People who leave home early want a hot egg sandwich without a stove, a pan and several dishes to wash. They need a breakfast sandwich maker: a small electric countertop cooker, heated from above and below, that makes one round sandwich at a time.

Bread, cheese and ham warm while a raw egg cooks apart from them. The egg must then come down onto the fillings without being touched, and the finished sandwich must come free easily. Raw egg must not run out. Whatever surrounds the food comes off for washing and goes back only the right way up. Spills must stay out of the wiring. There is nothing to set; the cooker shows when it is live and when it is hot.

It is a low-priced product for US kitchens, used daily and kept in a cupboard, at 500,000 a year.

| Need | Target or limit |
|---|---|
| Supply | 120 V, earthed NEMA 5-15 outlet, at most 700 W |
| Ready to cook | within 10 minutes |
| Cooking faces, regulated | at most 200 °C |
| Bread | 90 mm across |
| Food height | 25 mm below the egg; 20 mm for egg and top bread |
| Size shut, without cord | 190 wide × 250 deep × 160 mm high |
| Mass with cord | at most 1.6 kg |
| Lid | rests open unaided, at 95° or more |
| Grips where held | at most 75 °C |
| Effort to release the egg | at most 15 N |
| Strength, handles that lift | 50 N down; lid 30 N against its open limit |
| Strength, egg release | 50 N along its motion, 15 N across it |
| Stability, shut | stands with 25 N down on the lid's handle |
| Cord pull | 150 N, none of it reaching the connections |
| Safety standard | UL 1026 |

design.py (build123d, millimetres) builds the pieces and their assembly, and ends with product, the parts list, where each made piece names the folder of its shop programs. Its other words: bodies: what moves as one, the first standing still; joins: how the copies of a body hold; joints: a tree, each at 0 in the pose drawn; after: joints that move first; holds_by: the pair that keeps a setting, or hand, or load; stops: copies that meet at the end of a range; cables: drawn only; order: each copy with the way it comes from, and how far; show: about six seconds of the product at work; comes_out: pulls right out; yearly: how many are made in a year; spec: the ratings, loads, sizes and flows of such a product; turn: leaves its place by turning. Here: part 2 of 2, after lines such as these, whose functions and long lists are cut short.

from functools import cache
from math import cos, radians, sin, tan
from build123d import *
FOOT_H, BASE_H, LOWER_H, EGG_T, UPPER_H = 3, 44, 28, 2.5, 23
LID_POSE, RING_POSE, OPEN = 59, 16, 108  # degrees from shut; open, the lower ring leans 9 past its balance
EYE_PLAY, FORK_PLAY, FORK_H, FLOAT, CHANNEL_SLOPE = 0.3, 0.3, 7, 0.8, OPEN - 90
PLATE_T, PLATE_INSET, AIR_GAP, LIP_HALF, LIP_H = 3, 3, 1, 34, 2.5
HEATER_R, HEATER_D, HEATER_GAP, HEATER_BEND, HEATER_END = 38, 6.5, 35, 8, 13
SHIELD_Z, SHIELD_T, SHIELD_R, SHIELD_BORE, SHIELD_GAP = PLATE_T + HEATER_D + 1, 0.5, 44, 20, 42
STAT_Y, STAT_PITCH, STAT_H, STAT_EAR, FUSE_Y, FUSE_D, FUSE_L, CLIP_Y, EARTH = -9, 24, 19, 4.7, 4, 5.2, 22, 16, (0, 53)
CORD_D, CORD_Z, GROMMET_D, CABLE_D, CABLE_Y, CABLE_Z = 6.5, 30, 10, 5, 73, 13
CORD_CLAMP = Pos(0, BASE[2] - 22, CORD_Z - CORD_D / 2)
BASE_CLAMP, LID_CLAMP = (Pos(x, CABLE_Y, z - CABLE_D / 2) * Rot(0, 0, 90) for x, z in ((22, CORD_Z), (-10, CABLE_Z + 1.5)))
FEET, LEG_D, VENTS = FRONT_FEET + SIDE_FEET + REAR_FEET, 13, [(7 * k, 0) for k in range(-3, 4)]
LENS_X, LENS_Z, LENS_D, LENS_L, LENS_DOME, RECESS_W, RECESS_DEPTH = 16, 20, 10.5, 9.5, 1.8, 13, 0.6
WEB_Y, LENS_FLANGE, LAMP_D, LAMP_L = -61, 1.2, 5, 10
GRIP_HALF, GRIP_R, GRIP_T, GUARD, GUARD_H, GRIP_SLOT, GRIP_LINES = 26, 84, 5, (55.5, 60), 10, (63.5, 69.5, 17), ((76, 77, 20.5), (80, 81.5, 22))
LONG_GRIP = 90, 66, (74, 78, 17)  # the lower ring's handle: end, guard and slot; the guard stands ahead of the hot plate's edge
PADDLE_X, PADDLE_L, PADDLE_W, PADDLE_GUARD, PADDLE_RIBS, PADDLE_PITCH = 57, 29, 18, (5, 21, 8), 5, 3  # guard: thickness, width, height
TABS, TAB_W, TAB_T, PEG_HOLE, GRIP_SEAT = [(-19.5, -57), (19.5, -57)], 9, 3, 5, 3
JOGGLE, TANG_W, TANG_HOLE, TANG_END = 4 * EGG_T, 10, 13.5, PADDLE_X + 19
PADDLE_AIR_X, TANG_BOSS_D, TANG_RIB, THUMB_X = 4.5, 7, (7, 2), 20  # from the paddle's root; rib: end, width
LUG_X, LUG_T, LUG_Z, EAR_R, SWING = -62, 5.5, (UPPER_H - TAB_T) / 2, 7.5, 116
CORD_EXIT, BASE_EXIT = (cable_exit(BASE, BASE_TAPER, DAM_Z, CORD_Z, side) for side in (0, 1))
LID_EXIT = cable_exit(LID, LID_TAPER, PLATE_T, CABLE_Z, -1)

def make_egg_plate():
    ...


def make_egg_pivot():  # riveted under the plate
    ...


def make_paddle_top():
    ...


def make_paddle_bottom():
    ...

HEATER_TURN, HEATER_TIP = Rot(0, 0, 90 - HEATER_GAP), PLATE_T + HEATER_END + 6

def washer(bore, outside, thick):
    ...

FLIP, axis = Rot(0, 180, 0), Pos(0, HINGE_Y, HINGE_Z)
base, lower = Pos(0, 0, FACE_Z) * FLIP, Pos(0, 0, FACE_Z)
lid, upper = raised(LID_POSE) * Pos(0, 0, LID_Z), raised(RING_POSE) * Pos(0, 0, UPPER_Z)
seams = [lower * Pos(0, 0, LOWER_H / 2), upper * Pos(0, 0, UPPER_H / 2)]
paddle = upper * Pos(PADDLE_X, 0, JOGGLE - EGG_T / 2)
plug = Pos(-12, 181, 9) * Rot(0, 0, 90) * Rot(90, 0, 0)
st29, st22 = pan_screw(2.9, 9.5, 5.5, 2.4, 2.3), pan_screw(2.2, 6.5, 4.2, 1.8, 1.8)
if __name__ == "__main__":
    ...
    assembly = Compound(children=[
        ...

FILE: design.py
        *[at * FLIP * Pos(x, y, GRIP_SEAT) * st22 for at in seams for x, y in TABS],  # Handle screw
        upper * Pos(0, 0, -EGG_T) * make_egg_plate(),  # Egg plate-1
        upper * Pos(LUG_X, 0) * make_egg_pivot(),  # Egg pivot-1
        upper * Pos(LUG_X, 0, LUG_Z) * washer(5.3, 10, 0.5),  # Wave washer-1
        paddle * make_paddle_top(),  # Paddle top-1

        paddle * Rot(180, 0, 0) * make_paddle_bottom(),  # Paddle bottom-1
        paddle * Rot(180, 0, 0) * Pos(TANG_HOLE, 0, GRIP_SEAT) * st22,  # Paddle screw-1
    ])


# ---- Wiring

UP, DOWN, REAR, FRONT, LEFT, RIGHT = [0, 0, 1], [0, 0, -1], [0, 1, 0], [0, -1, 0], [-1, 0, 0], [1, 0, 0]


def point(place, *xyz):
    return list((place * Pos(*xyz)).position)


def way(place, direction):
    return list((place * Pos(*direction)).position - place.position)


def wire(colour, body, *stations, d=2):
    """A lead inside a housing, through (x, y, z, direction) in the housing's own sizes."""
    place = {"base": base, "lid": lid}[body]
    return {"d": d, "finish": f"{colour} rubber", "through": [[body, point(place, *s[:3]), way(place, s[3])] for s in stations]}


def lamp_lead(colour, start, x):
    bight = (1.6 * x, x / 2, 33, RIGHT if x > 0 else LEFT), (3 * x, -12, 33, FRONT)
    return wire(colour, "base", (*start, UP), *bight, (x, -40, 28, FRONT), (x, WEB_Y + 5, LENS_Z, FRONT), (x, WEB_Y, LENS_Z, FRONT), d=1.2)


def passing(body, place, z, direction):
    return [body, point(place, 0, 0, z), way(place, direction)]


NEUTRAL = point(HEATER_TURN, HEATER_R, HEATER_BEND, HEATER_TIP)
LIVE, EARTH_END, CORD_END = (-NEUTRAL[0], *NEUTRAL[1:]), (0, EARTH[1] + 11.5, SHIELD_Z + 1.6), point(CORD_CLAMP, 0, -10, CORD_D / 2)
STAT_IN, STAT_OUT = ((x, STAT_Y, PLATE_T + STAT_H) for x in (5, -5))
FUSE_IN, FUSE_OUT = ((s * FUSE_L / 2, FUSE_Y, PLATE_T + FUSE_D / 2) for s in (-1, 1))
BASE_END, LID_END = point(BASE_CLAMP, 0, 10, CABLE_D / 2), point(LID_CLAMP, 0, -10, CABLE_D / 2)
LOOP = [passing("base", base * BASE_EXIT, -3, UP), passing("base", base * BASE_EXIT, 3, UP),  # 135 long between the grommets, so still slack when shut
        ["base", [-60, 92, 23], [0, 0.95, 0.3]], ["lid", point(lid, -58, 93.5, 11), way(lid, FRONT)],
        passing("lid", lid * LID_EXIT, 3, DOWN), passing("lid", lid * LID_EXIT, -3, DOWN)]


def controls(body):
    """Each plate has its own fuse and thermostat ahead of its heater."""
    return [wire("black", body, (*FUSE_OUT, RIGHT), (16, FUSE_Y, 11, UP), (12, -2, 26, FRONT), (*STAT_IN, DOWN)),
            wire("red", body, (*STAT_OUT, UP), (-8, 0, 26, REAR), (-6, 22, 26, REAR), (*LIVE, DOWN))]


def to_fuse(body, start, *over):
    return wire("black", body, (*start, FRONT), *over, (-16, FUSE_Y, 11, DOWN), (*FUSE_IN, RIGHT))


def to_neutral(start, direction, x, z):
    return wire("white", "base", (*start, direction), (x, 48, z, FRONT), (16, 16, z, RIGHT), (28, 27, z - 1, REAR), (*NEUTRAL, DOWN))


def to_earth(start, direction, z):
    return wire("green", "base", (*start, direction), (-8, 58, z, FRONT), (-18, 44, z, LEFT), (-29, 60, z - 8, REAR), (-14, 78, z - 17, RIGHT), (*EARTH_END, FRONT))


# Each lead from a shell to its plate lies in a bight, so that the two can stand open at right angles for wiring.
# The earth leads have the most slack: if a cable slips in its clamp, they are the last to pull taut.
cables = [  # the three cores of a cable are all drawn from the middle of its end
    {"d": CORD_D, "finish": "black rubber", "through": [  # the three-core heat-resistant cord; 0.9 m long, drawn short
        passing("base", plug, 38, UP), ["base", [42, 164, 4], FRONT], ["base", [18, 150, 9], LEFT],
        passing("base", base * CORD_EXIT, 4, DOWN), ["base", point(base, *CORD_END), FRONT]]},
    {"d": CABLE_D, "finish": "grey rubber", "through": [  # the lid cable: three silicone cores in glass braid, clamped to each shell
        ["base", point(base, *BASE_END), LEFT], *LOOP, passing("lid", lid * LID_CLAMP * Pos(0, 4), CABLE_D / 2, FRONT), ["lid", point(lid, *LID_END), RIGHT]]},
    {"d": CORD_D, "finish": "stainless steel", "through": LOOP},  # its spring guard, flared behind both grommets; drawn smooth
    # Live runs through the base's fuse, and from there to the base's thermostat and to the lid
    to_fuse("base", CORD_END, (-5, 45, 29, FRONT), (-40, 6, 30, FRONT), (-29, -9, 26, RIGHT)), *controls("base"),
    wire("black", "base", (*STAT_IN, UP), (22, -20, 28, RIGHT), (36, -4, 29, REAR), (20, 9, 29, LEFT), (0, 55, 28, REAR), (*BASE_END, RIGHT)),
    to_fuse("lid", LID_END, (-2, 58, 18, FRONT), (-8, 48, 16, FRONT), (-7, 32, 17, FRONT), (-34, 6, 19, FRONT), (-25, -3, 19, RIGHT)), *controls("lid"),
    # Neutral
    to_neutral(CORD_END, FRONT, 3, 35), to_neutral(BASE_END, FRONT, 7, 38),
    wire("white", "lid", (*NEUTRAL, FRONT), (26, 26, 21, RIGHT), (37, 37, 20, REAR), (18, 51, 18, LEFT), (*LID_END, REAR)),
    # Both plates are earthed; they stand between all live parts and the removable rings
    to_earth(CORD_END, FRONT, 34), to_earth(BASE_END, LEFT, 37),
    wire("green", "lid", (*LID_END, RIGHT), (18, 71, 15, RIGHT), (26, 78, 14, REAR), (14, 86, 12, LEFT), (3, 76, 10, FRONT), (*EARTH_END, FRONT)),
    # The red lamp lies across the supply after the fuse; the green one across the base's thermostat, so it lights when that opens
    lamp_lead("black", STAT_IN, -LENS_X + 0.8), lamp_lead("white", NEUTRAL, -LENS_X - 0.8),
    lamp_lead("black", STAT_IN, LENS_X + 0.8), lamp_lead("red", STAT_OUT, LENS_X - 0.8),
]


# ---- Assembly

ON_PLATE = "Heater", "Thermostat", "Thermal fuse", "Fuse clip", "Heat shield", "Earth terminal", "Toothed washer"


def copies(name, *numbers):
    return [f"{name}-{n}" for n in numbers]


def put(names, direction, travel=40):
    return {"put": [names] if isinstance(names, str) else names, "from": direction, "travel": travel}


def heated(plate, n, back):
    screws = [*copies("Thermostat screw", 2 * n - 1, 2 * n), f"Clip screw-{n}", *copies("Shield screw", 3 * n - 2, 3 * n - 1, 3 * n), f"Earth screw-{n}"]
    return [{"put": [plate]}, *(put(f"{name}-{n}", back) for name in ON_PLATE), put(screws, back)]


def handled(handle, n, up, down):
    return [put(f"{handle} top-1", up), put(f"{handle} bottom-1", down), put(copies("Handle screw", 2 * n - 1, 2 * n), down)]


LID_UP, LID_DOWN, RING_UP, RING_DOWN = way(lid, UP), way(lid, DOWN), way(upper, UP), way(upper, DOWN)
ALL_FEET = copies("Foot", *range(1, len(FEET) + 1))
order = [  # each shell is wired and its cables are threaded before it is closed
    {"put": ["Base shell-1"]}, put(ALL_FEET, DOWN, 10), put("Grommet-1", REAR, 15), put("Grommet-2", LEFT, 15),
    {"group": "lamps", "steps": [{"put": ["Lamp panel-1"]}, put(["Green lens-1", "Red lens-1"], REAR, 25), put(["Green lamp-1", "Red lamp-1"], REAR, 25)]},
    put("@lamps", FRONT), put("Panel screw-1", REAR, 15), put("Plug-1", REAR),
    put(copies("Cord clamp", 1, 2), UP), put(copies("Clamp screw", 1, 2, 3, 4), UP),
    {"group": "bottom", "steps": heated("Bottom plate-1", 1, DOWN)},
    put("@bottom", UP), put(copies("Base screw", 1, 2, 3, 4), DOWN, 50),
    {"group": "egg ring", "steps": [
        {"put": ["Upper ring-1"]}, *handled("Handle", 2, RING_UP, RING_DOWN), put("Wave washer-1", RING_UP), put("Egg plate-1", RING_DOWN), put("Egg pivot-1", RING_UP),
        put("Paddle top-1", RING_UP), put("Paddle bottom-1", RING_DOWN), put("Paddle screw-1", RING_DOWN)]},
    {"group": "rings", "steps": [{"put": ["Lower ring-1"]}, *handled("Long handle", 1, UP, DOWN), put("@egg ring", UP), put("Ring pin-1", RIGHT)]},
    put("@rings", UP, 60),
    {"group": "cover", "steps": [
        {"put": ["Lid shell-1"]}, put("Grommet-3", LEFT, 15), put("Lid handle-1", LID_UP), put(copies("Band screw", 1, 2), LID_DOWN),
        put("Cord clamp-3", LID_DOWN), put(copies("Clamp screw", 5, 6), LID_DOWN)]},
    {"group": "lid", "steps": [*heated("Top plate-1", 2, LID_UP), put("@cover", LID_UP), put(copies("Lid screw", 1, 2, 3), LID_DOWN)]},
    {"put": ["@lid"], "path": [way(lid * Rot(CHANNEL_SLOPE, 0, 0), (0, 13, 0)), way(lid, (0, 0, 60))]},  # its channels slide over the ring pin
    put("Lid pivot-1", LEFT, 20), put("Lid pivot-2", RIGHT, 20), put(copies("Pivot clip", 1, 2), UP, 15),
]


def made(material, finish, *names, **more):
    return {name: {"folder": name.lower().replace(" ", "_"), "material": material, "finish": finish, **more} for name in names}


def bought(name, material, finish, grams, **more):
    return {"bought": name, "material": material, "finish": finish, "grams": grams, **more}


PHENOLIC = "bakelite"  # a mineral-filled heat-resistant grade, good for 200 C where it meets the plates
NONSTICK = "#4b4e54 paint"  # a ceramic nonstick coat
BLACK, STAINLESS = "#38393d plastic", "stainless steel 304"
SHUT, LID_OPEN = {"upper ring": -RING_POSE}, {"lid": OPEN - LID_POSE}

product = {
    "name": "Breakfast sandwich maker",
    "yearly": 500000,

    "pieces": {
        **made(PHENOLIC, "#c4c5c8 paint", "Base shell", "Lamp panel", "Lid shell", "Lid handle"),
        **made(PHENOLIC, BLACK, "Handle top", "Handle bottom", "Long handle top", "Long handle bottom", "Paddle top", "Paddle bottom", "Cord clamp"),
        **made("aluminium A380", NONSTICK, "Bottom plate", "Top plate", set=True),  # their ribs are staked over the heaters
        **made("aluminium A380", NONSTICK, "Lower ring", "Upper ring"),
        **made("aluminium 5052-H32", NONSTICK, "Egg plate"),
        **made("galvanised steel DX51D", "zinc steel", "Heat shield"),
        **made("stainless spring steel 301", "stainless steel", "Fuse clip", flexible=True),
        **made(STAINLESS, "stainless steel", "Ring pin", "Lid pivot"),
        **made(STAINLESS, "blackened steel", "Egg pivot", set=True),
        **made("PC", "#1f8f86 plastic", "Green lens", folder="lens"),  # both lenses are translucent
        **made("PC", "#9c1420 plastic", "Red lens", folder="lens"),
        "Heater": bought("tubular heater 6.5 mm 120 V 300 W", STAINLESS, "stainless steel", 40),
        "Thermostat": bought("ceramic snap-disc thermostat KSD301 180 C 250 V 10 A", "ceramic", "white", 6),
        "Thermal fuse": bought("thermal fuse 240 C 250 V 10 A, sleeved", "copper", "white", 1.3),
        "Green lamp": bought("green phosphor neon lamp 5 x 10, 120 V 0.1 W, with series resistor and leads", "glass", "clear", 0.4),
        "Red lamp": bought("neon lamp 5 x 10, 120 V 0.1 W, with series resistor and leads", "glass", "clear", 0.4),
        "Earth terminal": bought("crimp ring terminal M3", "brass C260", "steel", 0.6),  # tinned
        "Toothed washer": bought("toothed lock washer DIN 6797 M3", "spring steel", "zinc steel", 0.06),
        "Grommet": bought("silicone grommet 6.5 x 10 x 2.5", "silicone", "black rubber", 0.5),
        "Plug": bought("mains plug NEMA 5-15P 125 V 10 A, moulded on its three-core cord", "PVC", "black plastic", 30),
        "Lid screw": bought("stainless countersunk tapping screw ISO 7050 2.9 x 13", STAINLESS, "stainless steel", 0.6,
                            threads=[{"male": True, "d": 2.9, "pitch": -1.1, "from": [0, 0, -1.7], "to": [0, 0, -13]}]),
        "Foot": {"bought": "FOOT 12x3"}, "Base screw": {"bought": "ISO7045 M3x6"},
        "Pivot clip": {"bought": "DIN6799 7", "material": "stainless spring steel 301", "finish": "stainless steel"},
        "Wave washer": {"bought": "DIN137 M5", "material": "stainless spring steel 301", "finish": "stainless steel"},
        **{f"{name} screw": {"bought": "ISO7045 M3x5"} for name in ("Shield", "Earth", "Thermostat", "Clip")},
        **{f"{name} screw": {"bought": "TAPPING 2.9x9.5"} for name in ("Clamp", "Panel", "Band")},
        **{f"{name} screw": {"bought": "TAPPING 2.2x6.5", "material": STAINLESS, "finish": "stainless steel"} for name in ("Handle", "Paddle")},
    },
    "bodies": {
        "base": ["Base shell-1"],
        "lid": ["Top plate-1", "Lid shell-1", "Lid handle-1", "Grommet-3", "Cord clamp-3", *copies("Clamp screw", 5, 6),
                *(f"{name}-2" for name in (*ON_PLATE, "Clip screw", "Earth screw")),
                *copies("Thermostat screw", 3, 4), *copies("Shield screw", 4, 5, 6), *copies("Band screw", 1, 2), *copies("Lid screw", 1, 2, 3)],
        "lower ring": ["Lower ring-1", "Ring pin-1", "Long handle top-1", "Long handle bottom-1", *copies("Handle screw", 1, 2)],
        "upper ring": ["Upper ring-1", "Wave washer-1", "Handle top-1", "Handle bottom-1", *copies("Handle screw", 3, 4)],
        "egg plate": ["Egg plate-1", "Egg pivot-1", "Paddle top-1", "Paddle bottom-1", "Paddle screw-1"],
    },
    "joins": [
        ["Pivot clip-1", "Lid pivot-1", "snap"], ["Pivot clip-2", "Lid pivot-2", "snap"], ["Ring pin-1", "Lower ring-1", "press"],
        ["Bottom plate-1", "Heater-1", "stake"], ["Top plate-1", "Heater-2", "stake"], ["Egg pivot-1", "Egg plate-1", "stake"],
        *[[name, "Base shell-1", "glue"] for name in ALL_FEET],
        # The grommets are buttoned in by their soft lips
        ["Grommet-1", "Base shell-1", "snap"], ["Grommet-2", "Base shell-1", "snap"], ["Grommet-3", "Lid shell-1", "snap"],
    ],
    "joints": [
        # The lid's pivots and the upper ring's eyes also float 0.1 to 0.4 up and down
        {"name": "lid", "type": "hinge", "on": "base", "moves": "lid", "at": point(axis), "axis": LEFT,
         "range": [-LID_POSE, OPEN - LID_POSE], "after": SHUT, "holds_by": "posed"},
        # The ring pin lies in the base's forks, on the lid's own axis; the lid's channels let it up only when the lid is fully open
        {"name": "rings", "type": "turn-slide", "on": "base", "moves": "lower ring", "at": point(axis), "axis": UP, "about": LEFT,
         "range": {"slide": [0, 20], "turn": [0, OPEN]}, "after": SHUT | LID_OPEN, "comes_out": True, "holds_by": "hand"},
        # Out of the product, the rings open 180 degrees; in it the lid stops them
        {"name": "upper ring", "type": "hinge", "on": "lower ring", "moves": "upper ring", "at": point(axis), "axis": LEFT,
         "range": [-RING_POSE, OPEN - RING_POSE], "after": LID_OPEN, "holds_by": "posed"},
        {"name": "egg plate", "type": "hinge", "on": "upper ring", "moves": "egg plate", "at": point(upper, LUG_X, 0, 0), "axis": RING_DOWN,
         "range": [0, SWING], "after": SHUT, "holds_by": ["Wave washer-1", "Egg pivot-1"]},
    ],
    "stops": [
        {"joint": "lid", "at": -LID_POSE, "between": ["Top plate-1", "Upper ring-1"]},
        {"joint": "lid", "at": OPEN - LID_POSE, "between": ["Top plate-1", "Bottom plate-1"]},
        {"joint": "upper ring", "at": -RING_POSE, "between": ["Egg plate-1", "Lower ring-1"]},
        {"joint": "upper ring", "at": OPEN - RING_POSE, "between": ["Upper ring-1", "Top plate-1"]},
        *[{"joint": "egg plate", "at": at, "between": ["Egg plate-1", "Upper ring-1"]} for at in (0, SWING)],
    ],
    "cables": cables,
    "order": order,
    "show": [
        {"move": SHUT, "seconds": 0.4}, {"move": {"lid": -LID_POSE}, "seconds": 0.8},
        {"light": True, "seconds": 0.8},
        {"move": {"egg plate": SWING}, "seconds": 1.1}, {"move": {**LID_OPEN, "rings.turn": OPEN}, "seconds": 1.3},
        {"move": {"rings.turn": 0}, "seconds": 0.7}, {"move": {"egg plate": 0}, "seconds": 0.7}, {"move": {"lid": 0, "upper ring": 0}, "seconds": 0.5},
    ],
    "spec": {"volts": 120, "watts": 600, "grams": 1420, "hot": {"Heater-1": 230, "Heater-2": 230},
             "loads": [{"joint": "lid", "newtons": 30},
                       {"on": "Paddle top-1", "newtons": 50, "way": way(upper, REAR), "at": point(paddle, THUMB_X, -PADDLE_W / 2, 1)},
                       {"on": "Paddle top-1", "newtons": 15, "way": RING_DOWN, "at": point(paddle, THUMB_X, 0, GRIP_T)},
                       {"on": "Long handle top-1", "newtons": 50, "way": DOWN, "at": point(seams[0], 0, -LONG_GRIP[0] + 7, GRIP_T)}]},
}
